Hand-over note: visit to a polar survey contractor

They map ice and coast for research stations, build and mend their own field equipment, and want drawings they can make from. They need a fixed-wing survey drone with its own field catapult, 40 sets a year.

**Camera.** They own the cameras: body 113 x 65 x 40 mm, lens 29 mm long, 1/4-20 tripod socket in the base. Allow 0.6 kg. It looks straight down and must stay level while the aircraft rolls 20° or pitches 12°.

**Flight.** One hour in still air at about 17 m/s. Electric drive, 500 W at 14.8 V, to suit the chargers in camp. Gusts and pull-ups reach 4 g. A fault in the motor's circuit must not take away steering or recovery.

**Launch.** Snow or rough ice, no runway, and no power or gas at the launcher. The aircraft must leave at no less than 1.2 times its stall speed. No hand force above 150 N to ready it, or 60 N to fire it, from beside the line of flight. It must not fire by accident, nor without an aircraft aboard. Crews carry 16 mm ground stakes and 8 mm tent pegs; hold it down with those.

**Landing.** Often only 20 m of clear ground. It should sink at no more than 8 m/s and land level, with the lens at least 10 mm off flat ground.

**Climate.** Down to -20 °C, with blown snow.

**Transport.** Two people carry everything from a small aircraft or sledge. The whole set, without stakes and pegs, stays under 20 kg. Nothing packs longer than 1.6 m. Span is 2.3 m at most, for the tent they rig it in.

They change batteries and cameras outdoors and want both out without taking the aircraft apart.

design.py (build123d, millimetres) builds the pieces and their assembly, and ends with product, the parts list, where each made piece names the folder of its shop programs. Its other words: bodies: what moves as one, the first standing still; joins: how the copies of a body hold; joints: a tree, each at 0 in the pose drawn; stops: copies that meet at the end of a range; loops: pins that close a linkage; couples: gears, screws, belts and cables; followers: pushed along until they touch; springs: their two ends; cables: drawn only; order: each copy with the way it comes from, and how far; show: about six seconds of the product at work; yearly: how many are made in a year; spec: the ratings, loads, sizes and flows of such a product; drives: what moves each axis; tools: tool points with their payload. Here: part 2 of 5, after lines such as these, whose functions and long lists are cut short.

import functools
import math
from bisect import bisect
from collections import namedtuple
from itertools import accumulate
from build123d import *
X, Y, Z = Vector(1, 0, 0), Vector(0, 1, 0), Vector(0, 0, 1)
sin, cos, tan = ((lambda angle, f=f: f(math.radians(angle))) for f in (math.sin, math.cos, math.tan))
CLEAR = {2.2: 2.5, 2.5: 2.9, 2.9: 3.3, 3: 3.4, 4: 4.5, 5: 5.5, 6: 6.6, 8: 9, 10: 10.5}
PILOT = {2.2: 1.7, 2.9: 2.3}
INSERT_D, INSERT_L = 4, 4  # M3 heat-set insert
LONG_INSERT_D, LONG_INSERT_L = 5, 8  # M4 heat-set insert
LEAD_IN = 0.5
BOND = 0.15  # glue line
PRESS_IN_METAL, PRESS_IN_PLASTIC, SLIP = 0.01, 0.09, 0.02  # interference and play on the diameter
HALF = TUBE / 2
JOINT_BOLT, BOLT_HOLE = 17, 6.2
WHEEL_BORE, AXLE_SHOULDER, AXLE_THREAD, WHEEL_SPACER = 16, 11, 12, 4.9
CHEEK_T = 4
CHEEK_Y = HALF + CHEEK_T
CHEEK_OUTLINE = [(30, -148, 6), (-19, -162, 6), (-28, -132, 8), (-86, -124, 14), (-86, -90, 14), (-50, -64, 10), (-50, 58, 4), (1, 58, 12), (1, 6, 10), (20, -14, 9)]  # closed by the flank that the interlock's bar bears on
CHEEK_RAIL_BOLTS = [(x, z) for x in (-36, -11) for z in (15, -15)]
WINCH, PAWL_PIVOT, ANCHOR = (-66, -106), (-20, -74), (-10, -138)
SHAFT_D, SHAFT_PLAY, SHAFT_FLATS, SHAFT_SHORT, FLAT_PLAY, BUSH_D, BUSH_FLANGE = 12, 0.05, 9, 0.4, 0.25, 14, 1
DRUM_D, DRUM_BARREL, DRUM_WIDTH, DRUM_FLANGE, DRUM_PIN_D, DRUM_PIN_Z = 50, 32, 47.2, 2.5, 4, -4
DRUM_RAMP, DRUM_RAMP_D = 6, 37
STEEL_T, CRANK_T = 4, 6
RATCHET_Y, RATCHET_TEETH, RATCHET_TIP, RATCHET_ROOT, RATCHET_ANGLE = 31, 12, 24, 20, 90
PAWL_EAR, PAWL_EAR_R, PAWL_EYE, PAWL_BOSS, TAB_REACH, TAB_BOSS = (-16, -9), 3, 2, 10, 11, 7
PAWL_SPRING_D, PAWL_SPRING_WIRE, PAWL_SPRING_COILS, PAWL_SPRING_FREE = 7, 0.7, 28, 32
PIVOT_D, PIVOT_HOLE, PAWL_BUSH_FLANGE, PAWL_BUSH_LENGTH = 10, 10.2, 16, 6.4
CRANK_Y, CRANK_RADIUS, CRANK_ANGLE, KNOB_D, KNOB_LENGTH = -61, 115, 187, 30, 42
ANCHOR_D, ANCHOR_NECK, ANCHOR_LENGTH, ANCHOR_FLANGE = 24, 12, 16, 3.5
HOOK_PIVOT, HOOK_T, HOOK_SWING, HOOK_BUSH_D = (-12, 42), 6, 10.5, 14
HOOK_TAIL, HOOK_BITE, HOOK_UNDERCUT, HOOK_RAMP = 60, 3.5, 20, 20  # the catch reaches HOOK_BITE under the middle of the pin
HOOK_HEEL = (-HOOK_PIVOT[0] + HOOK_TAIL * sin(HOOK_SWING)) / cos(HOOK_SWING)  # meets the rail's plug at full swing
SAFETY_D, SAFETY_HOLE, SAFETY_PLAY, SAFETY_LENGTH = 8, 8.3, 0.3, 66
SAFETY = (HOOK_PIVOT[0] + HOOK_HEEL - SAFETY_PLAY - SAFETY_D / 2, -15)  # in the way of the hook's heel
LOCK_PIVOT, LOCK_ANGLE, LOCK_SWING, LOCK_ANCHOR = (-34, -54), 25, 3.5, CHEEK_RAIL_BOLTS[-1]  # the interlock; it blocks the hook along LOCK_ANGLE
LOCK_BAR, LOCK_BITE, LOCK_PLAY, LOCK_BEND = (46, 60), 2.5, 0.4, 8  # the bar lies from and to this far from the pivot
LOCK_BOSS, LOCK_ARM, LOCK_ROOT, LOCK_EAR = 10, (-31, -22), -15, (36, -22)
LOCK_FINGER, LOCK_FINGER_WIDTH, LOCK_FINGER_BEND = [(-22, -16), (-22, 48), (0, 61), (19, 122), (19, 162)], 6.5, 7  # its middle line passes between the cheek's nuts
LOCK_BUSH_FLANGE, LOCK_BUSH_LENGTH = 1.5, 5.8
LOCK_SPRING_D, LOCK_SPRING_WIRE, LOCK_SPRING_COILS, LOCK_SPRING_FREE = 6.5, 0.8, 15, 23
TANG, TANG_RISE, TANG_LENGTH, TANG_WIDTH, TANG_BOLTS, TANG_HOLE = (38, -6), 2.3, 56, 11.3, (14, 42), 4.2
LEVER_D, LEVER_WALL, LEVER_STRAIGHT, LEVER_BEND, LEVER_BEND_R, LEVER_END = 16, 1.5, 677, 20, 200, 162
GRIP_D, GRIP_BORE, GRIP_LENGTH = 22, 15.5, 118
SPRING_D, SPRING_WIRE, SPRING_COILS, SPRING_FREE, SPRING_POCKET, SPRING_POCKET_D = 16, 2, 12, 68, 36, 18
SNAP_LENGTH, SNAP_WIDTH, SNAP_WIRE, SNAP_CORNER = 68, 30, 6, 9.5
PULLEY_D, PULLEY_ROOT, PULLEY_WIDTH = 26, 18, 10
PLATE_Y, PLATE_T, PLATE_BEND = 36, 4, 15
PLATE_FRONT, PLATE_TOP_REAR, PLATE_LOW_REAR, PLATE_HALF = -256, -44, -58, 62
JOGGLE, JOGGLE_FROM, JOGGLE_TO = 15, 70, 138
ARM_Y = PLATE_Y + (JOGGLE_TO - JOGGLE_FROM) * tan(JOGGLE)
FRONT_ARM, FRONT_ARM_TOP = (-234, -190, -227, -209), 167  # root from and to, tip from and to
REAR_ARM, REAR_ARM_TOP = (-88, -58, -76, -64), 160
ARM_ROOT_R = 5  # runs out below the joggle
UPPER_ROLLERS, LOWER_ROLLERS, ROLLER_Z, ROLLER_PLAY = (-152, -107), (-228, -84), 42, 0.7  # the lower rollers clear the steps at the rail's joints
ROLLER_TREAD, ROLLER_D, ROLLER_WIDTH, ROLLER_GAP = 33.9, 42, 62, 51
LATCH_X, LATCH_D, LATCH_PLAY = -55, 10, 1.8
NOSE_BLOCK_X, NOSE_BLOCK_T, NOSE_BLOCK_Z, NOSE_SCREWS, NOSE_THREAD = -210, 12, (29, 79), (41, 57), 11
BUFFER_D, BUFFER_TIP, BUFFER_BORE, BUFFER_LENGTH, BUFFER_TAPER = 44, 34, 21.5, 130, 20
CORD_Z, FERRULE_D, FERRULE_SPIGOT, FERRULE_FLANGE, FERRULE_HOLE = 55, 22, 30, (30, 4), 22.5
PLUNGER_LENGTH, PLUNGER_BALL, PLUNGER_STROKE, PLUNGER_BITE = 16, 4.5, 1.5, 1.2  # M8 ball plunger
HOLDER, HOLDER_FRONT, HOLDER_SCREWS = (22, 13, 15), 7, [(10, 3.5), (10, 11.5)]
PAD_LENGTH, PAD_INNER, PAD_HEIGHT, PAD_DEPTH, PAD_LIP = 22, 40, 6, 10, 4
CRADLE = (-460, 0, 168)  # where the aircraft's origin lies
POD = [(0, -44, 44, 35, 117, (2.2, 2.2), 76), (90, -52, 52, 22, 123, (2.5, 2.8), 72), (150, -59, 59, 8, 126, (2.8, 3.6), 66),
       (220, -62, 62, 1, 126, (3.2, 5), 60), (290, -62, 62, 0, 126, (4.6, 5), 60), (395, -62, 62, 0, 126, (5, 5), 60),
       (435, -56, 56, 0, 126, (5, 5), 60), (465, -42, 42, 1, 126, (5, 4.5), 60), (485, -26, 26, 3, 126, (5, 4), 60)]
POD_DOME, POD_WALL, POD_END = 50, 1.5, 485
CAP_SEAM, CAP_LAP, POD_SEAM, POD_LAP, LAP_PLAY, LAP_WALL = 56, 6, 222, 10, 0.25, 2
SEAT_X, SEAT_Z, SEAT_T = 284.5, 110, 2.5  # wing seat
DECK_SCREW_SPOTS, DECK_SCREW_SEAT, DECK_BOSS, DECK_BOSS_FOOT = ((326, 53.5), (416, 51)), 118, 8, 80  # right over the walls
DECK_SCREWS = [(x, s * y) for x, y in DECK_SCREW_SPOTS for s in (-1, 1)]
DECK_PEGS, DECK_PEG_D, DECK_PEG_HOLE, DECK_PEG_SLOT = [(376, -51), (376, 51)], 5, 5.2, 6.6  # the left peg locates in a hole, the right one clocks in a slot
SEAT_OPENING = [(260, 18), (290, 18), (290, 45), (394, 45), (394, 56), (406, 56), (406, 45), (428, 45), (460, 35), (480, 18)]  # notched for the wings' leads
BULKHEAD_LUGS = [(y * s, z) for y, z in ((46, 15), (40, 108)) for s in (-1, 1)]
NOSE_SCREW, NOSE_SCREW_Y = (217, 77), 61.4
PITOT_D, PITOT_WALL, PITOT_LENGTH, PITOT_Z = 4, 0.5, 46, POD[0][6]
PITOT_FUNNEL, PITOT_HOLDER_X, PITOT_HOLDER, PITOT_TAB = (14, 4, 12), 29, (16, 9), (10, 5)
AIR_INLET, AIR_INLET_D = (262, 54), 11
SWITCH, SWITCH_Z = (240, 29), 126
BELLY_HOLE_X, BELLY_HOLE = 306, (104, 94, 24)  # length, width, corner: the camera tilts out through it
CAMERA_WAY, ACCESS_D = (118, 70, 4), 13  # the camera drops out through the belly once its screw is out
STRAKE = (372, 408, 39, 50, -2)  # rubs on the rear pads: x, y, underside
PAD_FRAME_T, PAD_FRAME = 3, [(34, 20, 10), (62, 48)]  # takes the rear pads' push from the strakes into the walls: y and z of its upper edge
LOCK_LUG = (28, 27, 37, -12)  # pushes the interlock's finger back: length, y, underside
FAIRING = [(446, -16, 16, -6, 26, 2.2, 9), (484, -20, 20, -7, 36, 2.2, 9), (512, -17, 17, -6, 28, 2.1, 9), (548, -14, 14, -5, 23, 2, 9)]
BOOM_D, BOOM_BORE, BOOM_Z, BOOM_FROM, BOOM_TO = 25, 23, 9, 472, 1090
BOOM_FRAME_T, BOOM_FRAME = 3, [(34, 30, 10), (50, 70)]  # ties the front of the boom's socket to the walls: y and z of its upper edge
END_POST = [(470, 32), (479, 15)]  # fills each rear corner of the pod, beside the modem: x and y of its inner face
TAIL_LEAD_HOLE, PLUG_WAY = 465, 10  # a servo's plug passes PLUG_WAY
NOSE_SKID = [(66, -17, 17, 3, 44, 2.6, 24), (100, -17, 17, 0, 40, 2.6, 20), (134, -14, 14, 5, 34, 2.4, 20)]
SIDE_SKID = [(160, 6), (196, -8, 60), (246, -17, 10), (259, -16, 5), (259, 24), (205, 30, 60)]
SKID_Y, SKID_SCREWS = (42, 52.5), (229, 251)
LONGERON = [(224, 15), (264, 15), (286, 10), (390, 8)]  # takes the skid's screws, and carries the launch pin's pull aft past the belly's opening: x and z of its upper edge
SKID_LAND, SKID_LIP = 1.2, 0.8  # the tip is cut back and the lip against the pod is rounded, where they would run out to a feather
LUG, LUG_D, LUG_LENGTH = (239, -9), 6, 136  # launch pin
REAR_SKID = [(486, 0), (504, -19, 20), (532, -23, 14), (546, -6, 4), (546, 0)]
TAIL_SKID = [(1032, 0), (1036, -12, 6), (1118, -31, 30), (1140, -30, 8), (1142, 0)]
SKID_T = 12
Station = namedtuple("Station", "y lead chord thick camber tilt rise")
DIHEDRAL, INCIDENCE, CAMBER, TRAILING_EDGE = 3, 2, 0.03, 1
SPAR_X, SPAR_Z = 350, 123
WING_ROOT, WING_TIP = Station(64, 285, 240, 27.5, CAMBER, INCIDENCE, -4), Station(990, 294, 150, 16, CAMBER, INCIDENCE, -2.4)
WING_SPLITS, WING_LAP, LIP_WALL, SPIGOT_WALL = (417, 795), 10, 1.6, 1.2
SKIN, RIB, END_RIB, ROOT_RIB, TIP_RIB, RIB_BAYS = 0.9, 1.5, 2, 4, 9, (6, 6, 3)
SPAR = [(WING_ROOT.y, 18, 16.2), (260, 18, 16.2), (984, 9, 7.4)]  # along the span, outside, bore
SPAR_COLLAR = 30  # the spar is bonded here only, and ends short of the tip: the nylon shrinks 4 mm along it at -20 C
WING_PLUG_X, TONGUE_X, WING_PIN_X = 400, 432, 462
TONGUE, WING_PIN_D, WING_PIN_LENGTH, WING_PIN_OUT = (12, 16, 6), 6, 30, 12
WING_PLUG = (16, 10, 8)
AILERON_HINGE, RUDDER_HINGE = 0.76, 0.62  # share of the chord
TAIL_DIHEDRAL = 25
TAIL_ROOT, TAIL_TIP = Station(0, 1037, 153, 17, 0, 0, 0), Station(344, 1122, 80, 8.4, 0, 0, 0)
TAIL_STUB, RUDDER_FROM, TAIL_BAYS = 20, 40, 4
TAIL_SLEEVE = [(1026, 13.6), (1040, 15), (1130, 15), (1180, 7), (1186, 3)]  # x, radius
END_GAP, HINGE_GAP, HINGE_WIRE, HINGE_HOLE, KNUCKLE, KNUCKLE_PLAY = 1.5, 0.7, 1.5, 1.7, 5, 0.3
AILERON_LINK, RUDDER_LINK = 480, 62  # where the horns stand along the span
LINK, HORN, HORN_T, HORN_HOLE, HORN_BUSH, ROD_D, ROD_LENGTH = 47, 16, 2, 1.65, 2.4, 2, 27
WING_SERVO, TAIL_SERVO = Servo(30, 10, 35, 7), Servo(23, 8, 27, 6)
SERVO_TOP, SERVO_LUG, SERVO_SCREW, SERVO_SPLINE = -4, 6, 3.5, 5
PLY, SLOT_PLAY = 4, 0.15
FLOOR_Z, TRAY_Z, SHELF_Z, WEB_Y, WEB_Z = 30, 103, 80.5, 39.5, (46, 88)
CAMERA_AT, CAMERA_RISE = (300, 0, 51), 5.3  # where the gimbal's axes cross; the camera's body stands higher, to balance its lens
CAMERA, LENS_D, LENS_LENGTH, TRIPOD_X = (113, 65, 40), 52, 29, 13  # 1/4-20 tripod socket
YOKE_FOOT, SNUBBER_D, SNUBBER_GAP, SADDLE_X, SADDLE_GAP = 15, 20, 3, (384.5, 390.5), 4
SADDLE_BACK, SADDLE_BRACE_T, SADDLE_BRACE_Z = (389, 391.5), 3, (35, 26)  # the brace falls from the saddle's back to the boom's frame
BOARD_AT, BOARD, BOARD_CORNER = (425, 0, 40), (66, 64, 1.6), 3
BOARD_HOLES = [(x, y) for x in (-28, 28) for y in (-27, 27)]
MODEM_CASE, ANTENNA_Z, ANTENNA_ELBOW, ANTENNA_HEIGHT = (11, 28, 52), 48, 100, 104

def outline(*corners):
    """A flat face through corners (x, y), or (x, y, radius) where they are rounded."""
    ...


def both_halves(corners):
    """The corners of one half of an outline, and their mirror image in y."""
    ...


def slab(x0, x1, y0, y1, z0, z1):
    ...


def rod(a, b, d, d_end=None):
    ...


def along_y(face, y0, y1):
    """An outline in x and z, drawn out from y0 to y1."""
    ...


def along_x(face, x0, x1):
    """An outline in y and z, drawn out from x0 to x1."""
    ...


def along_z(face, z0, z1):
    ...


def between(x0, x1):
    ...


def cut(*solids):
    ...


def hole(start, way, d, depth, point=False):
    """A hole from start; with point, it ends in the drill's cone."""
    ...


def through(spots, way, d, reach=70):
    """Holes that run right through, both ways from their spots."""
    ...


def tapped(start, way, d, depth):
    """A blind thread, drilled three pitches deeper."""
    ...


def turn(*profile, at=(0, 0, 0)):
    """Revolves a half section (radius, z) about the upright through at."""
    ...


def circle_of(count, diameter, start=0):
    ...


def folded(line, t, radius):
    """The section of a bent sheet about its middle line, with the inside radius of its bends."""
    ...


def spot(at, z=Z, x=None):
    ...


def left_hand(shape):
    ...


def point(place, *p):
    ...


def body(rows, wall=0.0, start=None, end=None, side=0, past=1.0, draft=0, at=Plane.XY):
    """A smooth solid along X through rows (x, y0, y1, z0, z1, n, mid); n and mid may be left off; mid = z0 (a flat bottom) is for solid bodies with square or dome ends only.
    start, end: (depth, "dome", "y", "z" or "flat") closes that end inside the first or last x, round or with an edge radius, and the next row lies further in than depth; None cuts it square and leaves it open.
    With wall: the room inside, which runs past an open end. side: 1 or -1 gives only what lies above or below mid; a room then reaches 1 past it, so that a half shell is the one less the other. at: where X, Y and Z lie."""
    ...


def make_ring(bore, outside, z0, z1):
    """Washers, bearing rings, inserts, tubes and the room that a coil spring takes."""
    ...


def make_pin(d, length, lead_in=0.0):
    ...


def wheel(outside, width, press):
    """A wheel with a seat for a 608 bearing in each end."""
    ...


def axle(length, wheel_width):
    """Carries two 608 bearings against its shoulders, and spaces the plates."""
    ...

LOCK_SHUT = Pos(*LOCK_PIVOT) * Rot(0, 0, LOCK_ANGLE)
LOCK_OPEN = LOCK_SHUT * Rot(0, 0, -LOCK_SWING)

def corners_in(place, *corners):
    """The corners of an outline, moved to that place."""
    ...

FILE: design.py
def make_post_cheek():
    """Ties the rail to the post, and carries the winch, the release, its safety pin and the interlock."""
    flank = LOCK_BAR[0] - LOCK_PLAY
    with BuildPart() as cheek:
        with BuildSketch():
            add(outline(*CHEEK_OUTLINE, *corners_in(LOCK_SHUT, (flank, 6, 5), (flank, -6, 10))))
            with Locations(*CHEEK_RAIL_BOLTS, HOOK_PIVOT, PAWL_PIVOT, ANCHOR, LOCK_PIVOT):
                Circle(BOLT_HOLE / 2, mode=Mode.SUBTRACT)
            with Locations(WINCH):
                Circle(BUSH_D / 2, mode=Mode.SUBTRACT)
            with Locations(SAFETY):
                Circle(SAFETY_HOLE / 2, mode=Mode.SUBTRACT)
        extrude(amount=CHEEK_T)
    return cheek.part


def top_hat(bore, flange_d, flange, d, length):
    """A bush that stands on its flange."""
    with BuildPart() as bush:
        turn((bore / 2, 0), (flange_d / 2, 0), (flange_d / 2, flange), (d / 2, flange), (d / 2, length), (bore / 2, length))
    return bush.part


def make_winch_bush():
    return top_hat(SHAFT_D, 20, BUSH_FLANGE, BUSH_D + 0.06, BUSH_FLANGE + CHEEK_T)


def make_pawl_bush():
    return top_hat(BOLT_HOLE, PAWL_BUSH_FLANGE, RATCHET_Y - CHEEK_Y, PIVOT_D, PAWL_BUSH_LENGTH)


HOOK_BUSH_BODY = HALF - HOOK_T / 2 - 0.2


def make_hook_bush():
    return top_hat(BOLT_HOLE, HOOK_BUSH_D, HOOK_BUSH_BODY, PIVOT_D, HALF)


def make_rope_anchor():
    with BuildPart() as anchor:
        add(make_ring(BOLT_HOLE, ANCHOR_D, 0, ANCHOR_LENGTH))
        cut(make_ring(ANCHOR_NECK, ANCHOR_D + 2, ANCHOR_FLANGE, ANCHOR_LENGTH - ANCHOR_FLANGE))
    return anchor.part


SHAFT_FROM, SHAFT_TO = CRANK_Y - CRANK_T + SHAFT_SHORT, RATCHET_Y + STEEL_T - SHAFT_SHORT


def make_winch_shaft():
    with BuildPart() as shaft:
        add(rod(Z * SHAFT_FROM, Z * SHAFT_TO, SHAFT_D - SHAFT_PLAY))
        chamfer(shaft.edges().filter_by(GeomType.CIRCLE), LEAD_IN)
        for span in ((SHAFT_FROM, CRANK_Y), (RATCHET_Y, SHAFT_TO)):
            cut(*(slab(-SHAFT_D, SHAFT_D, y, y + SHAFT_D, *span) for y in (SHAFT_FLATS / 2, -SHAFT_FLATS / 2 - SHAFT_D)))
        tapped(Z * SHAFT_FROM, Z, 5, AXLE_THREAD)
        tapped(Z * SHAFT_TO, -Z, 5, AXLE_THREAD)
        through([Z * DRUM_PIN_Z], X, DRUM_PIN_D)
    return shaft.part


DRUM_START = DRUM_FLANGE - DRUM_WIDTH / 2


def make_winch_drum():
    """A capstan, which stores no rope. The ramp slides its three and a half wraps along; one hand tails the rope while the other cranks."""
    end, r = DRUM_WIDTH / 2, DRUM_D / 2
    with BuildPart() as drum:
        turn((SHAFT_D / 2, -end), (r, -end), (r, DRUM_START), (DRUM_RAMP_D / 2, DRUM_START), (DRUM_BARREL / 2, DRUM_START + DRUM_RAMP), (DRUM_BARREL / 2, -DRUM_START), (r, -DRUM_START), (r, end), (SHAFT_D / 2, end))
        through([Z * DRUM_PIN_Z], X, DRUM_PIN_D)
    return drum.part


def shaft_hole():
    with BuildSketch() as flats:
        Circle((SHAFT_D + FLAT_PLAY) / 2)
        Rectangle(2 * SHAFT_D, SHAFT_FLATS + FLAT_PLAY, mode=Mode.INTERSECT)
    return flats.sketch


def make_ratchet():
    tips, roots = circle_of(RATCHET_TEETH, 2 * RATCHET_TIP, RATCHET_ANGLE - CRANK_ANGLE), circle_of(RATCHET_TEETH, 2 * RATCHET_ROOT, RATCHET_ANGLE - CRANK_ANGLE)
    with BuildPart() as ratchet:
        extrude(outline(*(p for tooth in zip(roots, tips) for p in tooth)), amount=STEEL_T)
        extrude(shaft_hole(), amount=STEEL_T, mode=Mode.SUBTRACT)
    return ratchet.part


def make_pawl():
    def on_ratchet(r, angle):
        return WINCH[0] - PAWL_PIVOT[0] + r * cos(angle), WINCH[1] - PAWL_PIVOT[1] + r * sin(angle)

    face = RATCHET_ANGLE - 0.4
    with BuildPart() as pawl:
        with BuildSketch():
            add(outline(on_ratchet(RATCHET_ROOT + 0.06, face), (*on_ratchet(RATCHET_TIP + 2.5, face - 22), 6), (-3, -8), (-3, 7), (*on_ratchet(RATCHET_TIP + 9, face - 8), 6), on_ratchet(RATCHET_TIP + 3, face)))
            Circle(PAWL_BOSS)
            add(outline((PAWL_EAR[0] - PAWL_EAR_R, PAWL_EAR[1]), (PAWL_EAR[0] + PAWL_EAR_R, PAWL_EAR[1]), (PAWL_EAR[0] + PAWL_EAR_R, -3), (PAWL_EAR[0] - PAWL_EAR_R, -3)))
            with Locations(PAWL_EAR):
                Circle(PAWL_EAR_R)
                Circle(PAWL_EYE / 2, mode=Mode.SUBTRACT)
            Circle(PIVOT_HOLE / 2, mode=Mode.SUBTRACT)
        extrude(amount=STEEL_T)
    return pawl.part


SPRING_EAR = Vector(PAWL_PIVOT[0] + PAWL_EAR[0], RATCHET_Y + STEEL_T / 2, PAWL_PIVOT[1] + PAWL_EAR[1])
SPRING_WAY = Vector(ANCHOR[0], SPRING_EAR.Y, ANCHOR[1]) - SPRING_EAR
PAWL_SPRING_LENGTH = SPRING_WAY.length - 2 * PAWL_EAR_R - TAB_REACH
RELEASE_SPRING_LENGTH = SPRING_POCKET + HOOK_PIVOT[0] + HOOK_HEEL


def make_spring_tab():
    """The fixed eye of the pawl's spring, and of the interlock's."""
    with BuildPart() as tab:
        with BuildSketch():
            Circle(TAB_BOSS)
            with Locations((TAB_REACH / 2, 0)):
                SlotCenterToCenter(TAB_REACH, 2 * PAWL_EAR_R)
            Circle(BOLT_HOLE / 2, mode=Mode.SUBTRACT)
            with Locations((TAB_REACH, 0)):
                Circle(PAWL_EYE / 2, mode=Mode.SUBTRACT)
        extrude(amount=STEEL_T)
    return tab.part


def make_pawl_spring():
    return make_ring(PAWL_SPRING_D - 2 * PAWL_SPRING_WIRE, PAWL_SPRING_D, 0, PAWL_SPRING_LENGTH)


def make_release_spring():
    return make_ring(SPRING_D - 2 * SPRING_WIRE, SPRING_D, 0, RELEASE_SPRING_LENGTH)


def make_crank():
    with BuildPart() as crank:
        extrude(outline((-13, -13, 12), (CRANK_RADIUS + 9, -9, 8), (CRANK_RADIUS + 9, 9, 8), (-13, 13, 12)), amount=CRANK_T)
        extrude(shaft_hole(), amount=CRANK_T, mode=Mode.SUBTRACT)
        hole(X * CRANK_RADIUS, Z, 6, CRANK_T)
    return crank.part


def make_knob_spindle():
    with BuildPart() as spindle:
        turn((0, -CRANK_T), (3, -CRANK_T), (3, 0), (6, 0), (6, 3), (4, 3), (4, KNOB_LENGTH - 8), (0, KNOB_LENGTH - 8))
    return spindle.part


def make_crank_knob():
    r = KNOB_D / 2
    with BuildPart() as knob:
        turn((0, 3.1), (7, 3.1), (7, 12), (r, 20, 6), (r, KNOB_LENGTH, 12), (0, KNOB_LENGTH))
        hole((0, 0, 0), Z, 8.1, KNOB_LENGTH - 7.9)
    return knob.part


TANG_PLACE = Pos(*TANG) * Rot(0, 0, TANG_RISE)


def make_release_hook():
    """The latch pin's pull draws the undercut catch shut. The ramp lets the carriage latch with 70 N; the foot rests on the rail, and the toe of the tail meets the interlock's bar."""
    throat, sole, seat, foot = LATCH_D / 2 + 0.3, HALF - HOOK_PIVOT[1], -HOOK_PIVOT[1], LATCH_X + LATCH_D / 2 + 2.5 - HOOK_PIVOT[0]
    face = LATCH_X - LATCH_PLAY - LATCH_D / 2 / cos(HOOK_UNDERCUT) - HOOK_PIVOT[0]  # where the catch crosses the pin's level
    tip = face + HOOK_BITE * tan(HOOK_UNDERCUT)
    nose, notch = tip - 2 - (HOOK_BITE + throat) / tan(HOOK_RAMP), LOCK_BAR[1] + LOCK_PLAY
    toe = corners_in(Pos(*HOOK_PIVOT).inverse() * LOCK_SHUT, (notch - 5, LOCK_BITE), (notch, LOCK_BITE), (notch, 0), (notch + 9, 1.5, 3))
    with BuildPart() as hook:
        with BuildSketch():
            add(outline((tip, -HOOK_BITE), (face - throat * tan(HOOK_UNDERCUT), throat, 2), (foot, throat, 2), (foot, sole), (foot + 7, sole), (-12, -12, 6), (HOOK_HEEL, -12, 4),
                        (HOOK_HEEL, seat + 4.5), (HOOK_HEEL - 5, seat + 4.5, 2), (HOOK_HEEL - 5, seat - 4.5, 2), (HOOK_HEEL, seat - 4.5), (HOOK_HEEL, -HOOK_TAIL), *toe,
                        (TANG[0] - 0.5, -16, 10), (TANG[0] - 0.5, 4, 3), (12, 16, 20), (face - 8, 16, 20), (nose, throat + 4, 2), (nose, throat), (tip - 2, -HOOK_BITE)))
            with Locations(TANG_PLACE):
                add(outline((-3, -TANG_WIDTH / 2), (TANG_LENGTH, -TANG_WIDTH / 2, 3), (TANG_LENGTH, TANG_WIDTH / 2, 3), (-3, TANG_WIDTH / 2)))
                with Locations(*((x, 0) for x in TANG_BOLTS)):
                    Circle(TANG_HOLE / 2, mode=Mode.SUBTRACT)
            Circle(PIVOT_HOLE / 2, mode=Mode.SUBTRACT)
        extrude(amount=HOOK_T / 2, both=True)
    return hook.part


def bent_rod(start, heading, toward, moves):
    """The middle line of a bent rod, from its feeds and its bends (angle, radius); a negative angle bends the other way."""
    p, heading, toward, edges = Vector(start), Vector(heading), Vector(toward), []
    for move in moves:
        if isinstance(move, tuple):
            angle, r = abs(move[0]), move[1]
            side = math.copysign(1, move[0])
            arc = [p + heading * r * sin(a) + toward * side * r * (1 - cos(a)) for a in (0, angle / 2, angle)]
            edges.append(Edge.make_three_point_arc(*arc))
            p, heading, toward = arc[-1], heading * cos(angle) + toward * side * sin(angle), toward * cos(angle) - heading * side * sin(angle)
        else:
            edges.append(Edge.make_line(p, p + heading * move))
            p = p + heading * move
    return Wire(edges)


def swept(path, d, wall=0.0):
    with BuildPart() as bent:
        with BuildSketch(Plane(path @ 0, z_dir=path % 0)):
            Circle(d / 2)
            if wall:
                Circle(d / 2 - wall, mode=Mode.SUBTRACT)
        sweep(path=path)
    return bent.part


LEVER_START, LEVER_MOVES = ((0, 0, 0), X, Z), [LEVER_STRAIGHT, (LEVER_BEND, LEVER_BEND_R), LEVER_END]
LEVER_PATH = bent_rod(*LEVER_START, LEVER_MOVES)


def make_release_lever():
    with BuildPart() as lever:
        add(swept(LEVER_PATH, LEVER_D, LEVER_WALL))
        through([X * x for x in TANG_BOLTS], Y, TANG_HOLE)
    return lever.part


def make_grip():
    r = GRIP_D / 2
    with BuildPart() as grip:
        turn((0, 0), (GRIP_BORE / 2, 0), (GRIP_BORE / 2, 3 - GRIP_LENGTH), (r + 2.5, 3 - GRIP_LENGTH), (r + 2.5, 7 - GRIP_LENGTH), (r, 12 - GRIP_LENGTH), (r, 3, 4), (0, 3))
    return grip.part


def make_safety_pin():
    """Lies in both cheeks, in front of the hook's heel. It goes in only when the hook is shut, and never carries the elastic's pull."""
    with BuildPart() as pin:
        turn((0, -SAFETY_LENGTH), (SAFETY_D / 2 - 1, -SAFETY_LENGTH), (SAFETY_D / 2, 2 - SAFETY_LENGTH), (SAFETY_D / 2, 0), (10, 0), (10, 4), (6, 8), (6, 16), (10, 20), (10, 24, 2), (0, 24))
    return pin.part


LOCK_Y = CHEEK_Y + LOCK_BUSH_FLANGE + 0.1 + STEEL_T  # the lever's outer face
LOCK_LINE = [(LOCK_ROOT, STEEL_T / 2), (LOCK_BITE - STEEL_T / 2, STEEL_T / 2), (LOCK_BITE - STEEL_T / 2, LOCK_Y + CHEEK_Y)]
LOCK_EYE = Vector(point(LOCK_OPEN, *LOCK_EAR, 0).X, LOCK_Y - STEEL_T / 2, point(LOCK_OPEN, *LOCK_EAR, 0).Y)
LOCK_SPRING_WAY = Vector(LOCK_ANCHOR[0], LOCK_EYE.Y, LOCK_ANCHOR[1]) - LOCK_EYE
LOCK_SPRING_LENGTH = LOCK_SPRING_WAY.length - 2 * PAWL_EAR_R - TAB_REACH


def make_interlock_lever():
    """Its spring holds the bar between the hook's toe and both cheeks, so that an empty carriage can't be fired unless a hand or ice holds the finger back.
    The lug under an aircraft that is home pushes the finger back and frees the hook; a thumb does so to latch the slack carriage."""
    (low, high), (near, far), (x, z), (middle, foot), half = LOCK_ARM, LOCK_BAR, LOCK_PIVOT, LOCK_FINGER[0], LOCK_FINGER_WIDTH / 2
    neck = corners_in(LOCK_OPEN.inverse(), (middle + half, z + 4, 6), (middle + half, foot), (middle - half, foot), (middle - half, z + 28, 20), (x - 7, z + 6))
    finger = corners_in(LOCK_OPEN.inverse(), *LOCK_FINGER)
    with BuildPart() as lever:
        with BuildSketch():
            add(outline((4, -8), (16, -15, 10), (26, low, 8), (far, low, 5), (far, LOCK_ROOT), (near, LOCK_ROOT), (near, high, 2), (LOCK_EAR[0] - 5, high, 4), *neck))
            add(folded(finger, LOCK_FINGER_WIDTH, LOCK_FINGER_BEND))
            with Locations(finger[-1]):
                Circle(half)
            Circle(LOCK_BOSS)
            with Locations(LOCK_EAR):
                Circle(PAWL_EAR_R)
                Circle(PAWL_EYE / 2, mode=Mode.SUBTRACT)
            Circle(PIVOT_HOLE / 2, mode=Mode.SUBTRACT)
        extrude(amount=STEEL_T)
        add(along_x(folded(LOCK_LINE, STEEL_T, LOCK_BEND), near, far))
    return lever.part


def make_interlock_bush():
    return top_hat(BOLT_HOLE, 2 * LOCK_BOSS, LOCK_BUSH_FLANGE, PIVOT_D, LOCK_BUSH_LENGTH)


def make_interlock_spring():
    return make_ring(LOCK_SPRING_D - 2 * LOCK_SPRING_WIRE, LOCK_SPRING_D, 0, LOCK_SPRING_LENGTH)


def make_cord_eye():
    """The end of the elastic, doubled back under two clamps."""
    with BuildPart() as eye:
        revolve(outline((-52, 0), (-52, 10), (-40, 14), (-30, 12), (-20, 15), (-10, 10), (-10, 0)), Axis.X)
        add([rod(Y * -3, Y * 3, 22), *(rod((x, 0, 0), (x, 0, 22), 8) for x in (-36, -18))])
        through([(0, 0, 0)], Y, SNAP_WIRE + 1)
    return eye.part


def make_snap_hook():
    """Its straight end bar is the axle of the rope's sheave."""
    r = SNAP_WIDTH / 2
    straight, corner = SNAP_LENGTH - r - SNAP_CORNER, (90, SNAP_CORNER)
    with BuildPart() as snap:
        add(swept(bent_rod((r, -r, 0), X, Y, [straight, corner, SNAP_WIDTH - 2 * SNAP_CORNER, corner, straight, (180, r)]), SNAP_WIRE))
        add(rod((r + 4, -r, 0), (r + straight - 10, -r, 0), SNAP_WIRE + 3))
    return snap.part


def make_rope_sheave():
    with BuildPart() as sheave:
        turn(*both_halves([(PULLEY_ROOT / 2, 1.5), (PULLEY_D / 2, PULLEY_WIDTH / 2 - 0.5), (PULLEY_D / 2, PULLEY_WIDTH / 2), (SNAP_WIRE / 2 + 0.1, PULLEY_WIDTH / 2)]))
    return sheave.part


# ================================================================ carriage
PLATE_LINE = [(y + PLATE_T / 2, z) for y, z in ((PLATE_Y, -PLATE_HALF), (PLATE_Y, JOGGLE_FROM), (ARM_Y, JOGGLE_TO), (ARM_Y, FRONT_ARM_TOP))]
ROLLERS = [roller for upper, lower in zip(UPPER_ROLLERS, LOWER_ROLLERS) for roller in ((upper, ROLLER_Z), (lower, -ROLLER_Z - ROLLER_PLAY))]

NOSE_SCREW_SPOTS = [(NOSE_BLOCK_X + NOSE_BLOCK_T / 2, z) for z in NOSE_SCREWS]
LUG_AT = (CRADLE[0] + LUG[0], CRADLE[2] + LUG[1])
BALL_DROP = (LUG_D + PLUNGER_BALL) / 2 - PLUNGER_BITE
BALL_AT = (LUG_AT[0] - math.sqrt(((LUG_D + PLUNGER_BALL) / 2) ** 2 - BALL_DROP**2), LUG_AT[1] - BALL_DROP)  # touches the launch pin from in front
PLUNGER_TOP = BALL_AT[1] + PLUNGER_BALL / 2 - PLUNGER_STROKE
HOLDER_AT = (BALL_AT[0], PLUNGER_TOP - (PLUNGER_LENGTH + HOLDER[2]) / 2)
HOLDER_SCREW_SPOTS = [(HOLDER_AT[0] + x, HOLDER_AT[1] + z) for x, z in HOLDER_SCREWS]


def make_right_carriage_plate():
    """The front arm's slot opens forward: it pushes the launch pin and then lets go of it."""
    def arm(sizes, top):
        return [(sizes[1], PLATE_HALF, ARM_ROOT_R), (sizes[3], top, 2), (sizes[2], top, 2), (sizes[0], PLATE_HALF, ARM_ROOT_R)]

    lug = Vector(LUG_AT[0], LUG_AT[1] + 0.15)
    with BuildPart() as plate:
        add(along_x(folded(PLATE_LINE, PLATE_T, PLATE_BEND), PLATE_FRONT, PLATE_TOP_REAR))
        with BuildSketch(Plane.XZ):
            add(outline((PLATE_FRONT, -PLATE_HALF, 6), (PLATE_LOW_REAR, -PLATE_HALF, 6), (PLATE_TOP_REAR, 30, 20), (PLATE_TOP_REAR, PLATE_HALF, 6),
                        *arm(REAR_ARM, REAR_ARM_TOP), *arm(FRONT_ARM, FRONT_ARM_TOP), (PLATE_FRONT, PLATE_HALF, 3)))
            with Locations(lug - X * 10.15):
                SlotCenterToCenter(20, LUG_D + 0.3, mode=Mode.SUBTRACT)
            with Locations(*ROLLERS, *NOSE_SCREW_SPOTS, (LATCH_X, HOOK_PIVOT[1])):
                Circle(5.2 / 2, mode=Mode.SUBTRACT)
            with Locations(*HOLDER_SCREW_SPOTS):
                Circle(3 / 2, mode=Mode.SUBTRACT)
        extrude(amount=2 * ARM_Y, both=True, mode=Mode.INTERSECT)
    return plate.part


def make_left_carriage_plate():
    return left_hand(make_right_carriage_plate())


def make_roller():
    """Its flanges guide the carriage on the rail's edges."""
    r = ROLLER_D / 2
    return wheel([(ROLLER_TREAD / 2, ROLLER_GAP / 2), (r, ROLLER_GAP / 2), (r, ROLLER_WIDTH / 2 - LEAD_IN), (r - LEAD_IN, ROLLER_WIDTH / 2)], ROLLER_WIDTH, PRESS_IN_PLASTIC)


def make_roller_axle():
    return axle(2 * PLATE_Y, ROLLER_WIDTH)


def make_latch_pin():
    with BuildPart() as pin:
        Cylinder(LATCH_D / 2, 2 * PLATE_Y)
        chamfer(pin.edges().filter_by(GeomType.CIRCLE), 0.3)
        for s in (-1, 1):
            tapped(Z * s * PLATE_Y, Z * -s, 5, AXLE_THREAD)
    return pin.part


def make_nose_block():
    """Takes the elastic's pull on its back, and the buffer's blow on its front."""
    with BuildPart() as block:
        add(slab(0, NOSE_BLOCK_T, -PLATE_Y, PLATE_Y, *NOSE_BLOCK_Z))
        through([Z * CORD_Z], X, FERRULE_HOLE)
        for s in (-1, 1):
            for z in NOSE_SCREWS:
                tapped((NOSE_BLOCK_T / 2, s * PLATE_Y, z), Y * -s, 5, NOSE_THREAD)
    return block.part


def make_buffer():
    """A hollow bump stop, threaded on the elastic and pushed on to its ferrule. It has room to swell to 60 mm."""
    with BuildPart() as buffer:
        turn((BUFFER_BORE / 2, 0), (BUFFER_D / 2, 0), (BUFFER_D / 2, BUFFER_LENGTH - BUFFER_TAPER, 8), (BUFFER_TIP / 2, BUFFER_LENGTH), (BUFFER_BORE / 2, BUFFER_LENGTH))
    return buffer.part


def make_cord_ferrule():
    (flange_d, flange), r, length = FERRULE_FLANGE, FERRULE_D / 2, NOSE_BLOCK_T + FERRULE_SPIGOT
    with BuildPart() as ferrule:
        turn((0, -flange), (flange_d / 2, -flange), (flange_d / 2, 0), (r, 0), (r, length - 1), (r - 1, length), (0, length))
    return ferrule.part


def make_plunger_holder():
    length, width, height = HOLDER
    with BuildPart() as holder:
        add(slab(-HOLDER_FRONT, length - HOLDER_FRONT, -width / 2, width / 2, 0, height))
        through([(0, 0, 0)], Z, 8)
        through([(x, 0, z) for x, z in HOLDER_SCREWS], Y, CLEAR[3])
    return holder.part


def make_ball_plunger():
    """The hold-back. Two of them and the slope keep the launch pin in its slots up to 60 N, twice the propeller's thrust."""
    with BuildPart() as plunger:
        turn((0, -PLUNGER_LENGTH), (4, -PLUNGER_LENGTH), (4, -1), (3, 0), (0, 0))
        hole((0, 0, 0), -Z, PLUNGER_BALL + 0.1, PLUNGER_BALL + 0.5)
    return plunger.part


def make_arm_pad():
    """Caps a rear arm; the pod's strake slides on it."""
    reach, tip = ARM_Y - PAD_INNER, REAR_ARM[3] - REAR_ARM[2]
    with BuildPart() as pad:
        add(along_x(outline((-reach, PAD_HEIGHT), (-reach, PAD_HEIGHT - 3), (-2.5, -PAD_DEPTH), (PLATE_T + PAD_LIP, -PAD_DEPTH), (PLATE_T + PAD_LIP, PAD_HEIGHT, 2)), -PAD_LENGTH / 2, PAD_LENGTH / 2))
        cut(slab(-tip / 2 - 1.4, tip / 2 + 1.4, -BOND, PLATE_T + BOND, -PAD_DEPTH, 0))
    return pad.part


# ================================================================ pod
@functools.cache
def pod(wall=0.0):
    """The pod's outer body, or what lies wall inside it."""
    return body(POD, wall, start=(POD_DOME, "dome"), end=(5, "flat"))


@functools.cache
def boom_fairing(grown=0.0):
    return body(FAIRING, -grown, start=(12, "dome"))


def make_nose_cap():
    """Bonded on the front pod's lip. Its funnel finds the pitot tube, which stays on the chassis when the nose comes off."""
    mouth, throat, depth = PITOT_FUNNEL
    with BuildPart() as room:
        add(pod(POD_WALL) & between(-1, CAP_SEAM + 1))
        cut(rod(Z * PITOT_Z, (depth, 0, PITOT_Z), 8, mouth + 3))
    with BuildPart() as cap:
        add(pod() & between(-1, CAP_SEAM))
        cut(room.part)
        hole((-1, 0, PITOT_Z), X, PITOT_D + 0.3, 20)
        cut(rod((throat, 0, PITOT_Z), (depth, 0, PITOT_Z), PITOT_D + 0.3, mouth))
    return cap.part


def make_pitot_holder():
    """Tabbed under the nose shelf."""
    (length, width), (tab_length, tab_width) = PITOT_HOLDER, PITOT_TAB
    with BuildPart() as holder:
        add(slab(-length / 2, length / 2, -width / 2, width / 2, -width / 2, SHELF_Z - PITOT_Z))
        add(slab(-tab_length / 2, tab_length / 2, -tab_width / 2, tab_width / 2, 0, SHELF_Z + PLY - PITOT_Z))
        through([(0, 0, 0)], X, PITOT_D + 0.2)
        cut(rod(X * -length / 2, X * (LEAD_IN - length / 2), PITOT_D + 1.2, PITOT_D + 0.2))
    return holder.part


def make_pitot_tube():
    return make_ring(PITOT_D - 2 * PITOT_WALL, PITOT_D, 0, PITOT_LENGTH)


def make_front_pod():
    """Slides off forward, to free the battery and the avionics."""
    lip, front = POD_WALL + BOND, CAP_SEAM - CAP_LAP
    with BuildPart() as room:
        add(pod(lip + 1.2) & between(front - 1, CAP_SEAM + 4))
        add(pod(POD_WALL) & between(CAP_SEAM + 3, POD_SEAM + 1))
    with BuildPart() as shell:
        add(pod() & between(CAP_SEAM, POD_SEAM))
        add(pod(lip) & between(front, CAP_SEAM + 1))
        cut(room.part)
        for s in (-1, 1):
            hole((NOSE_SCREW[0], s * NOSE_SCREW_Y, NOSE_SCREW[1]), Y * s, 6.4, 3)
        through([(NOSE_SCREW[0], 0, NOSE_SCREW[1])], Y, CLEAR[3])
    return shell.part


ACCESS = (CAMERA_AT[0] + TRIPOD_X, CAMERA_AT[2] + CAMERA_RISE)


def saddle():
    """Catches the gimbal's rear foot before the isolators are overstrained: its floor in a landing, its braced back in a launch."""
    half, floor = YOKE_FOOT + SADDLE_GAP, CAMERA_AT[2] - YOKE_FOOT - SADDLE_GAP
    rib = outline((-half - 6, -5), (half + 6, -5), (half + 6, CAMERA_AT[2]), (half, CAMERA_AT[2]), (half, floor, half - 1), (-half, floor, half - 1), (-half, CAMERA_AT[2]), (-half - 6, CAMERA_AT[2]))
    (high, low), frame = SADDLE_BRACE_Z, BOARD_AT[0] + BOARD_HOLES[-1][0]
    brace = outline((SADDLE_BACK[0], -5), (SADDLE_BACK[0], high), (frame, low), (frame, -5))
    return [along_x(rib - outline((-half, 6, 4), (half, 6, 4), (0, floor - 3, 4)), *SADDLE_X),
            slab(*SADDLE_BACK, -half - 6, half + 6, floor - 3, CAMERA_AT[2]), along_y(brace, -SADDLE_BRACE_T / 2, SADDLE_BRACE_T / 2)]


def cross_frame(x, t, upper_edge):
    """Stands across the pod's belly, and runs up into both walls."""
    edge = [*upper_edge, (70, upper_edge[-1][1]), (70, -5)]
    return along_x(outline(*edge, *((-y, *rest) for y, *rest in edge[::-1])), x - t / 2, x + t / 2)


def make_rear_pod():
    """Hangs from the deck by four bosses that run down into its walls: the canopy's 800 N put 220 N on each front one."""
    lip, front, skid_y = POD_WALL + LAP_PLAY, POD_SEAM - POD_LAP, sum(SKID_Y) / 2
    finger, (lug_length, *lug_y, lug_z) = LOCK_FINGER[-1][0] - LOCK_FINGER_WIDTH / 2 - CRADLE[0], LOCK_LUG
    with BuildPart() as room:
        add(pod(lip + LAP_WALL) & between(front - 1, POD_SEAM + 5))
        add(pod(POD_WALL) & between(POD_SEAM + 4, POD_END - 18))
        add(pod(2 * POD_WALL) & between(POD_END - 19, POD_END))
        add(slab(POD_END - 8, POD_END - POD_WALL, -MODEM_CASE[1] / 2 - 1, MODEM_CASE[1] / 2 + 1, ANTENNA_Z - 9, ANTENNA_Z + MODEM_CASE[2] - 7))
        cut(slab(SEAT_X - SEAT_T, POD_END, -70, 70, SEAT_Z - SEAT_T, 140))
        # what stands in the room: lugs, longerons, bosses, posts and a frame over the rear pads
        for y, z in BULKHEAD_LUGS:
            lug = Pos(y, z) * Rot(0, 0, math.degrees(math.atan2(z - POD[3][6], y))) * outline((-4, -4, 3.9), (20, -4), (20, 4), (-4, 4, 3.9))
            cut(along_x(lug, front - 1, front + 12))
        for s in (-1, 1):
            cut(rod((NOSE_SCREW[0], s * 55.6, NOSE_SCREW[1]), (NOSE_SCREW[0], s * 70, NOSE_SCREW[1]), 9))
        longeron = along_y(outline((LONGERON[0][0], -5), *LONGERON, (LONGERON[-1][0], -5)), skid_y - 5, 70)
        cut(longeron, left_hand(longeron))
        for x, y in DECK_SCREW_SPOTS:
            boss = along_x(outline((y - 5.5, SEAT_Z), (y - 5.5, SEAT_Z - 11), (y + 8, DECK_BOSS_FOOT), (70, DECK_BOSS_FOOT), (70, SEAT_Z)), x - DECK_BOSS, x + DECK_BOSS)
            cut(boss, left_hand(boss))
        cut(*saddle())
        cut(*(rod((BOARD_AT[0] + x, y, -5), (BOARD_AT[0] + x, y, BOARD_AT[2]), 7) for x, y in BOARD_HOLES))
        cut(rod((*SWITCH, SWITCH_Z - 4), (*SWITCH, SWITCH_Z), 15))
        cut(cross_frame(sum(STRAKE[:2]) / 2, PAD_FRAME_T, PAD_FRAME))
        # the boom's socket bears on a frame between the board's rear posts, and on two corner posts
        cut(cross_frame(BOARD_AT[0] + BOARD_HOLES[-1][0], BOOM_FRAME_T, BOOM_FRAME))
        post = along_z(outline(*END_POST, (POD_END, END_POST[-1][1]), (POD_END, 70), (END_POST[0][0], 70)), -5, SEAT_Z)
        cut(post, left_hand(post))
    with BuildPart() as shell:
        add(pod() & between(POD_SEAM, POD_END + 1))
        add(pod(lip) & between(front, POD_SEAM + 1))
        cut(slab(SEAT_X, POD_END + 1, -70, 70, SEAT_Z, 140))
        add([slab(*STRAKE[:2], y, y + STRAKE[3] - STRAKE[2], STRAKE[4], 8) for y in (STRAKE[2], -STRAKE[3])])
        add(along_y(outline((finger - lug_length, 8), (finger - lug_length / 2, lug_z, 4), (finger, lug_z, 4), (finger, 4, 8), (finger - 16, 24)), *lug_y))
        add(rod((*SWITCH, SWITCH_Z - 6), (*SWITCH, SWITCH_Z), 14))
        cut(room.part)
        add(boom_fairing())
        # openings
        cut(along_z(outline(*both_halves(SEAT_OPENING)), SEAT_Z - 10, 140))
        with BuildSketch(Plane.XY.offset(-5)):
            with Locations((BELLY_HOLE_X, 0)):
                RectangleRounded(*BELLY_HOLE)
            with Locations((CAMERA_AT[0], 0)):
                RectangleRounded(*CAMERA_WAY)
        extrude(amount=30, mode=Mode.SUBTRACT)
        hole((AIR_INLET[0], -70, AIR_INLET[1]), Y, AIR_INLET_D, 20)
        hole((ACCESS[0], -70, ACCESS[1]), Y, ACCESS_D, 20)
        hole((POD_END + 1, 0, ANTENNA_Z), -X, 6.8, 6)
        through([(*SWITCH, SWITCH_Z)], Z, 7.2, reach=8)
        with BuildSketch(Plane.XY.offset(SEAT_Z)):
            with Locations(DECK_PEGS[0]):
                Circle(DECK_PEG_HOLE / 2)
            with Locations(DECK_PEGS[1]):
                SlotOverall(DECK_PEG_SLOT, DECK_PEG_HOLE, rotation=90)
        extrude(amount=4, both=True, mode=Mode.SUBTRACT)
        # the boom's socket, and the way of the tail's leads
        hole((FAIRING[-1][0] + 1, 0, BOOM_Z), -X, BOOM_D + 2 * BOND, FAIRING[-1][0] + 1 - BOOM_FROM)
        hole((BOOM_FROM, 0, BOOM_Z), -X, 19, BOOM_FROM - TAIL_LEAD_HOLE + 8)
        hole((TAIL_LEAD_HOLE, 0, BOOM_Z), Z, 13, 30)
        # screw holes
        for y, z in BULKHEAD_LUGS:
            hole((front, y, z), X, PILOT[2.9], 10)
        for s in (-1, 1):
            hole((NOSE_SCREW[0], s * 55, NOSE_SCREW[1]), Y * s, INSERT_D, 8)
            for x in SKID_SCREWS:
                hole((x, s * skid_y, -2), Z, PILOT[2.9], 17)
        for x, y in DECK_SCREWS:
            hole((x, y, SEAT_Z), -Z, LONG_INSERT_D, LONG_INSERT_L + 2)
        for x, y in BOARD_HOLES:
            hole((BOARD_AT[0] + x, y, BOARD_AT[2]), -Z, PILOT[2.9], 10)
    return shell.part


def make_access_plug():
    """Closes the hole by which a key reaches the camera's screw."""
    r = ACCESS_D / 2
    with BuildPart() as plug:
        turn((0, 0.8), (r + 1.5, 0.8, 0.6), (r + 1.5, 0), (r, 0), (r, -POD_WALL - 0.1), (r + 0.6, -POD_WALL - 0.1), (r - 0.5, -POD_WALL - 2), (r - 1.5, -POD_WALL - 2), (r - 1.5, -0.4), (0, -0.4))
    return plug.part


def make_nose_skid():
    with BuildPart() as skid:
        add(body(NOSE_SKID, start=(15, "dome"), end=(22, "dome")))
        cut(pod(-BOND))
    return skid.part


SKID_SCREW_Z = -3


def side_skid(x0, x1):
    with BuildPart() as skid:
        add(along_y(outline(*SIDE_SKID), *SKID_Y))
        fillet([e for e in skid.edges() if e.position_at(0).Y == e.position_at(1).Y and e.center().Z < 5 and e.center().X < SIDE_SKID[3][0] - 0.1], 1.5)
        add(between(x0, x1), mode=Mode.INTERSECT)
        cut(pod(-BOND))
        fillet(skid.edges().filter_by(GeomType.BSPLINE).sort_by(Axis.Y)[-1], SKID_LIP)
    return skid.part


def make_right_skid_toe():
    """Leaves with the front pod."""
    return side_skid(SIDE_SKID[0][0] + SKID_LAND, POD_SEAM - LAP_PLAY)


def make_left_skid_toe():
    return left_hand(make_right_skid_toe())


def make_right_skid():
    """Guards the lens on landing, and takes the launch pin's push into the pod."""
    with BuildPart() as skid:
        add(side_skid(POD_SEAM, POD_END))
        through([(LUG[0], 0, LUG[1])], Y, LUG_D + 0.1)
        for x in SKID_SCREWS:
            through([(x, sum(SKID_Y) / 2, 0)], Z, CLEAR[2.9])
            hole((x, sum(SKID_Y) / 2, SKID_SCREW_Z), -Z, 6.2, 20)
    return skid.part


def make_left_skid():
    return left_hand(make_right_skid())


def make_launch_pin():
    return make_pin(LUG_D, LUG_LENGTH)


def blade_skid(profile, seat):
    with BuildPart() as skid:
        add(along_y(outline(*profile), -SKID_T / 2, SKID_T / 2))
        fillet([e for e in skid.edges() if abs(e.center().Y) > 1 and e.center().Z < -0.1], 2.5)
        cut(seat)
    return skid.part


def make_rear_skid():
    return blade_skid(REAR_SKID, boom_fairing(BOND))


def tail_sleeve(grown=0.0):
    with BuildPart() as sleeve:
        revolve(Pos(0, 0, BOOM_Z) * outline((TAIL_SLEEVE[0][0], 0), *((x, r + grown) for x, r in TAIL_SLEEVE), (TAIL_SLEEVE[-1][0], 0)), Axis(Z * BOOM_Z, X))
    return sleeve.part


def make_tail_skid():
    return blade_skid(TAIL_SKID, tail_sleeve(BOND))


# ================================================================ aerofoils
RIGHT_WING = Pos(0, 0, SPAR_Z) * Rot(DIHEDRAL, 0, 0)
RIGHT_TAIL = Pos(0, 0, BOOM_Z) * Rot(TAIL_DIHEDRAL, 0, 0)


def station(root, tip, y):
    return Station(*(a + (b - a) * (y - root.y) / (tip.y - root.y) for a, b in zip(root, tip)))


wing_at, tail_at = functools.partial(station, WING_ROOT, WING_TIP), functools.partial(station, TAIL_ROOT, TAIL_TIP)


def skin(s, f, side=0, wall=0.0):
    """The point at the share f of the chord: on the upper face (1), the lower (-1) or the mean line (0), wall inside it."""
    def height(f):
        half = s.thick * (1.4845 * math.sqrt(f) - 0.63 * f - 1.758 * f**2 + 1.4215 * f**3 - 0.518 * f**4) + f * TRAILING_EDGE / 2  # NACA four-digit
        return s.rise + s.chord * (s.camber * 4 * f * (1 - f) * (1.2 - 0.4 * f) - f * tan(s.tilt)) + side * half

    slope = (height(f + 1e-4) - height(f)) / (1e-4 * s.chord)
    return Vector(s.lead + f * s.chord, s.y, height(f) - side * wall * math.hypot(1, slope) if wall else height(f))


def mean_line(s, x):
    return skin(s, (x - s.lead) / s.chord)


def spline(points):
    return Edge.make_spline(points, parameters=list(range(len(points))))


def aerofoil(s, count=10):
    points = [skin(s, 1 - cos(90 * k / count), (k > 0) - (k < 0)) for k in range(-count, count + 1)]
    return Wire([spline(points), Edge.make_line(points[-1], points[0])])


def aerofoil_part(s, front, rear, wall=0.0, round_nose=False):
    """The section between two shares of the chord, wall inside the skin."""
    shares = [(math.sqrt(front) + (math.sqrt(rear) - math.sqrt(front)) * k / 7) ** 2 for k in range(8)]
    upper, lower = ([skin(s, f, side, wall) for f in shares] for side in (1, -1))
    nose = (upper[0] + lower[0]) / 2 - X * (upper[0].Z - lower[0].Z) / 2
    closed = Edge.make_three_point_arc(lower[0], nose, upper[0]) if round_nose else Edge.make_line(lower[0], upper[0])
    return Wire([spline(upper), Edge.make_line(upper[-1], lower[-1]), spline(lower[::-1]), closed])


def ruled(*wires):
    return Solid.make_loft(list(wires), ruled=True)


def bays(y0, y1, count, first, last):
    """The spans between the ribs of a panel."""
    step = (y1 - last - y0 - first + RIB) / count
    return [(y0 + first + k * step, y0 + first + (k + 1) * step - RIB) for k in range(count)]


def rib_window(at, y0, y1, f, share):
    """A tapered way through the ribs, for leads and for the printer's powder."""
    a, b = at(y0), at(y1)
    return rod(skin(a, f), skin(b, f), *(share * (skin(s, f, 1).Z - skin(s, f, -1).Z) for s in (a, b)))


class Control:
    """A hinged surface and its servo. In its frame z is the hinge, x points aft, y down, and the horn stands at z = 0."""

    def __init__(self, at, y0, y1, hinge, link, servo):
        self.at, self.y0, self.y1, self.hinge, self.servo, self.link = at, y0, y1, hinge, servo, link
        a, b = skin(at(y0), hinge), skin(at(y1), hinge)
        axis = (b - a).normalized()
        origin = a + axis * ((link - y0) / axis.Y)
        aft = origin - mean_line(at(link), origin.X - LINK)
        self.frame = spot(origin, axis, aft - axis * aft.dot(axis))
        self.z0, self.z1 = (y0 - link) / axis.Y, (y1 - link) / axis.Y
        self.knuckles = (10, self.z1 / 2 - 7, self.z1 - 24)
        self.x0, self.x1, self.back = servo.offset - servo.length - LINK, servo.offset - LINK, SERVO_TOP - servo.height
        self.screws = [(x, SERVO_TOP - servo.height / 2) for x in (self.x0 - SERVO_SCREW, self.x1 + SERVO_SCREW)]

    def radius(self, y):
        return skin(self.at(y), self.hinge, 1).Z - skin(self.at(y), self.hinge).Z

    def face(self, y):
        """The x of the fixed panel's rear face."""
        return skin(self.at(y), self.hinge).X - self.radius(y) - HINGE_GAP

    def room_end(self, y):
        return (self.face(y) - 1.2 - self.at(y).lead) / self.at(y).chord

    def bay(self, margin, y0, y1):
        return self.frame * slab(self.x0 - SERVO_LUG - 1.5 - margin, self.x1 + SERVO_LUG + 1.5 + margin, y0, y1, self.back - 2 - margin, 4 + margin)

    def servo_room(self):
        half = self.servo.thick / 2 + 0.2
        return [self.frame * s for s in (slab(self.x0 - 0.2, self.x1 + 0.2, -half, half, self.back - 0.2, SERVO_TOP + 0.2),
                                         slab(-LINK - 10, -LINK + 10, -4.4, 30, SERVO_TOP, HORN_T / 2 + 0.6),
                                         rod(((self.x0 + self.x1) / 2, 0, self.back), ((self.x0 + self.x1) / 2, 0, self.back - 8), PLUG_WAY))]

    def funnel(self, z, depth, mouth):
        """Leads the hinge wire in, which comes from the tip."""
        return self.frame * rod(Z * (z - depth), Z * (z + 0.6), HINGE_HOLE, mouth)

    def fit(self):
        """Features of the fixed panel: the cut-out, the knuckles and the servo's bay."""
        cut(along_z(outline((self.face(self.y0), self.y0), (2000, self.y0), (2000, self.y1), (self.face(self.y1), self.y1)), -40, 40))
        for z in self.knuckles:
            r = self.radius(self.link + z) - 0.3
            add(self.frame * along_z(outline((-r - 1.8, -r), (r, -r, r), (r, r, r), (-r - 1.8, r)), z - KNUCKLE / 2, z + KNUCKLE / 2))
        cut(self.frame * rod(Z * self.z0, Z * (self.z1 + 30), HINGE_HOLE), *(self.funnel(z + KNUCKLE / 2, 1, 3) for z in self.knuckles))
        cut(self.bay(0, -1, 30), *self.servo_room())
        cut(*(self.frame * rod((x, 0, z), (x, -6, z), PILOT[2.2]) for x, z in self.screws))

    def surface(self):
        y0, y1 = self.y0 + END_GAP, self.y1 - END_GAP
        blocks = [y0 - 1, self.link - 4, self.link + 19, *(self.link + z + end for z in self.knuckles[1:] for end in (-7, 9)), y1 + 1]
        with BuildPart() as flap:
            add(ruled(*(aerofoil_part(self.at(y), self.hinge, 1, round_nose=True) for y in (y0, y1))))
            cut(*(ruled(*(aerofoil_part(self.at(y), self.hinge, 0.9, SKIN, True) for y in span)) for span in zip(blocks[::2], blocks[1::2])))
            cut(ruled(*(aerofoil_part(self.at(y), self.hinge + (self.radius(y) + 2) / self.at(y).chord, 0.86, SKIN + 0.25) for y in (y0 - 2, y1 + 2))))
            add(self.frame * along_z(outline((-1, 0), (-3, HORN + 3, 2.6), (2.4, HORN + 3, 2.6), (13, 2), (5, 0)), -HORN_T / 2, HORN_T / 2))
            for z in self.knuckles:
                cut(self.frame * slab(-20, self.radius(self.link + z) + 0.2, -20, 20, z - KNUCKLE / 2 - KNUCKLE_PLAY, z + KNUCKLE / 2 + KNUCKLE_PLAY))
            cut(self.frame * rod(Z * self.z0, Z * self.z1, HINGE_HOLE), self.frame * rod((0, HORN, -3), (0, HORN, 3), HORN_BUSH + 0.1))
            cut(*(self.funnel((y - self.link) * self.z1 / (self.y1 - self.link), 3.5, 2 * (self.radius(y) - SKIN) - 1) for y in blocks[2::2]))
        return flap.part

    def cover(self):
        """Flush with the skin; the servo's two screws hold it."""
        with BuildPart() as lid:
            add(ruled(aerofoil(self.at(self.link - 50)), aerofoil(self.at(self.link + 30))))
            add(self.bay(-0.25, 1, 30), mode=Mode.INTERSECT)
            cut(*self.servo_room())
            for x, z in self.screws:
                cut(self.frame * rod((x, 0, z), (x, 30, z), CLEAR[2.2]), self.frame * rod((x, 2.5, z), (x, 30, z), 4.6))
        return lid.part


AILERON = Control(wing_at, *WING_SPLITS, AILERON_HINGE, AILERON_LINK, WING_SERVO)
RUDDER = Control(tail_at, RUDDER_FROM, TAIL_TIP.y, RUDDER_HINGE, RUDDER_LINK, TAIL_SERVO)


# ================================================================ wing
def at_root(x):
    """A place on the mean line of the right wing's root."""
    return Pos(mean_line(WING_ROOT, x))


def wing_panel(y0, y1, count, first, last, rear, keep):
    """A length of the wing: skin, ribs and the spar's seats. keep: what stays solid inside it."""
    with BuildPart() as room:
        add([ruled(*(aerofoil_part(wing_at(y), 3 / wing_at(y).chord, rear(y), SKIN) for y in span)) for span in bays(y0, y1, count, first, last)])
        add([rib_window(wing_at, y0 - 1, y1 + 1, f, 0.6) for f in (0.14, 0.5, 0.63)])
        if keep:
            cut(*keep)
    with BuildPart() as panel:
        add(ruled(aerofoil(wing_at(y0)), aerofoil(wing_at(y1))))
        cut(room.part)
        cut(*(rod((SPAR_X, a[0], 0), (SPAR_X, b[0], 0), a[1] + 2 * BOND, b[1] + 2 * BOND) for a, b in zip(SPAR, SPAR[1:])))
        cut(rod((SPAR_X, SPAR[-1][0], 0), (SPAR_X, WING_TIP.y, 0), SPAR[-1][1] + 2 * BOND))
    return panel.part


def lap(y0, y1, inset):
    """Where two lengths of the wing overlap: what lies inset inside the middle one's lip, at the lap's thinner end."""
    s = wing_at(y1)
    return Solid.extrude(Face(aerofoil_part(s, (6 + inset) / s.chord, AILERON.room_end(y1) - (LIP_WALL - SKIN + inset) / s.chord, LIP_WALL + inset)), Y * (y0 - y1))


def spigot(y0, y1):
    add(lap(y0, y1, BOND) - lap(y0 - 1, y1, BOND + SPIGOT_WALL))


INNER_LAP, OUTER_LAP = (WING_SPLITS[0], WING_SPLITS[0] + WING_LAP), (WING_SPLITS[1] - WING_LAP, WING_SPLITS[1])


@functools.cache
def make_right_inner_wing():
    plug, tongue, pin = at_root(WING_PLUG_X), at_root(TONGUE_X), at_root(WING_PIN_X)
    keep = [plug * slab(-11, 11, -2, WING_PLUG[1] + 2, -20, 20), tongue * slab(-8, 8, -2, 12, -20, 20), pin * slab(-5, 5, -2, WING_PIN_LENGTH - WING_PIN_OUT + 2, -20, 20),
            slab(SPAR_X - 11, SPAR_X + 11, 0, WING_ROOT.y + SPAR_COLLAR, -20, 20)]
    with BuildPart() as panel:
        add(wing_panel(WING_ROOT.y, WING_SPLITS[0], RIB_BAYS[0], ROOT_RIB, END_RIB, lambda y: 0.93, keep))
        spigot(*INNER_LAP)
        add(tongue * along_z(outline((-TONGUE[0] / 2, 2), (-TONGUE[0] / 2, -TONGUE[1], 2), (TONGUE[0] / 2, -TONGUE[1], 2), (TONGUE[0] / 2, 2)), -TONGUE[2] / 2, TONGUE[2] / 2))
        cut(tongue * rod((0, -TONGUE[1] / 2, -5), (0, -TONGUE[1] / 2, 5), INSERT_D))
        cut(plug * slab(-WING_PLUG[0] / 2 - BOND, WING_PLUG[0] / 2 + BOND, -1, WING_PLUG[1], -WING_PLUG[2] / 2 - BOND, WING_PLUG[2] / 2 + BOND), plug * slab(-PLUG_WAY / 2, PLUG_WAY / 2, 0, 16, -3, 3))
        cut(pin * rod(-Y, Y * (WING_PIN_LENGTH - WING_PIN_OUT), WING_PIN_D + 0.1))
    return panel.part

@functools.cache
def make_right_middle_wing():
    with BuildPart() as panel:
        add(wing_panel(*WING_SPLITS, RIB_BAYS[1], WING_LAP + END_RIB, WING_LAP + END_RIB, AILERON.room_end, [AILERON.bay(1.5, -30, 30)]))
        cut(lap(INNER_LAP[0] - 1, INNER_LAP[1] + 0.3, 0), lap(OUTER_LAP[0] - 0.3, OUTER_LAP[1], 0))
        AILERON.fit()
    return panel.part
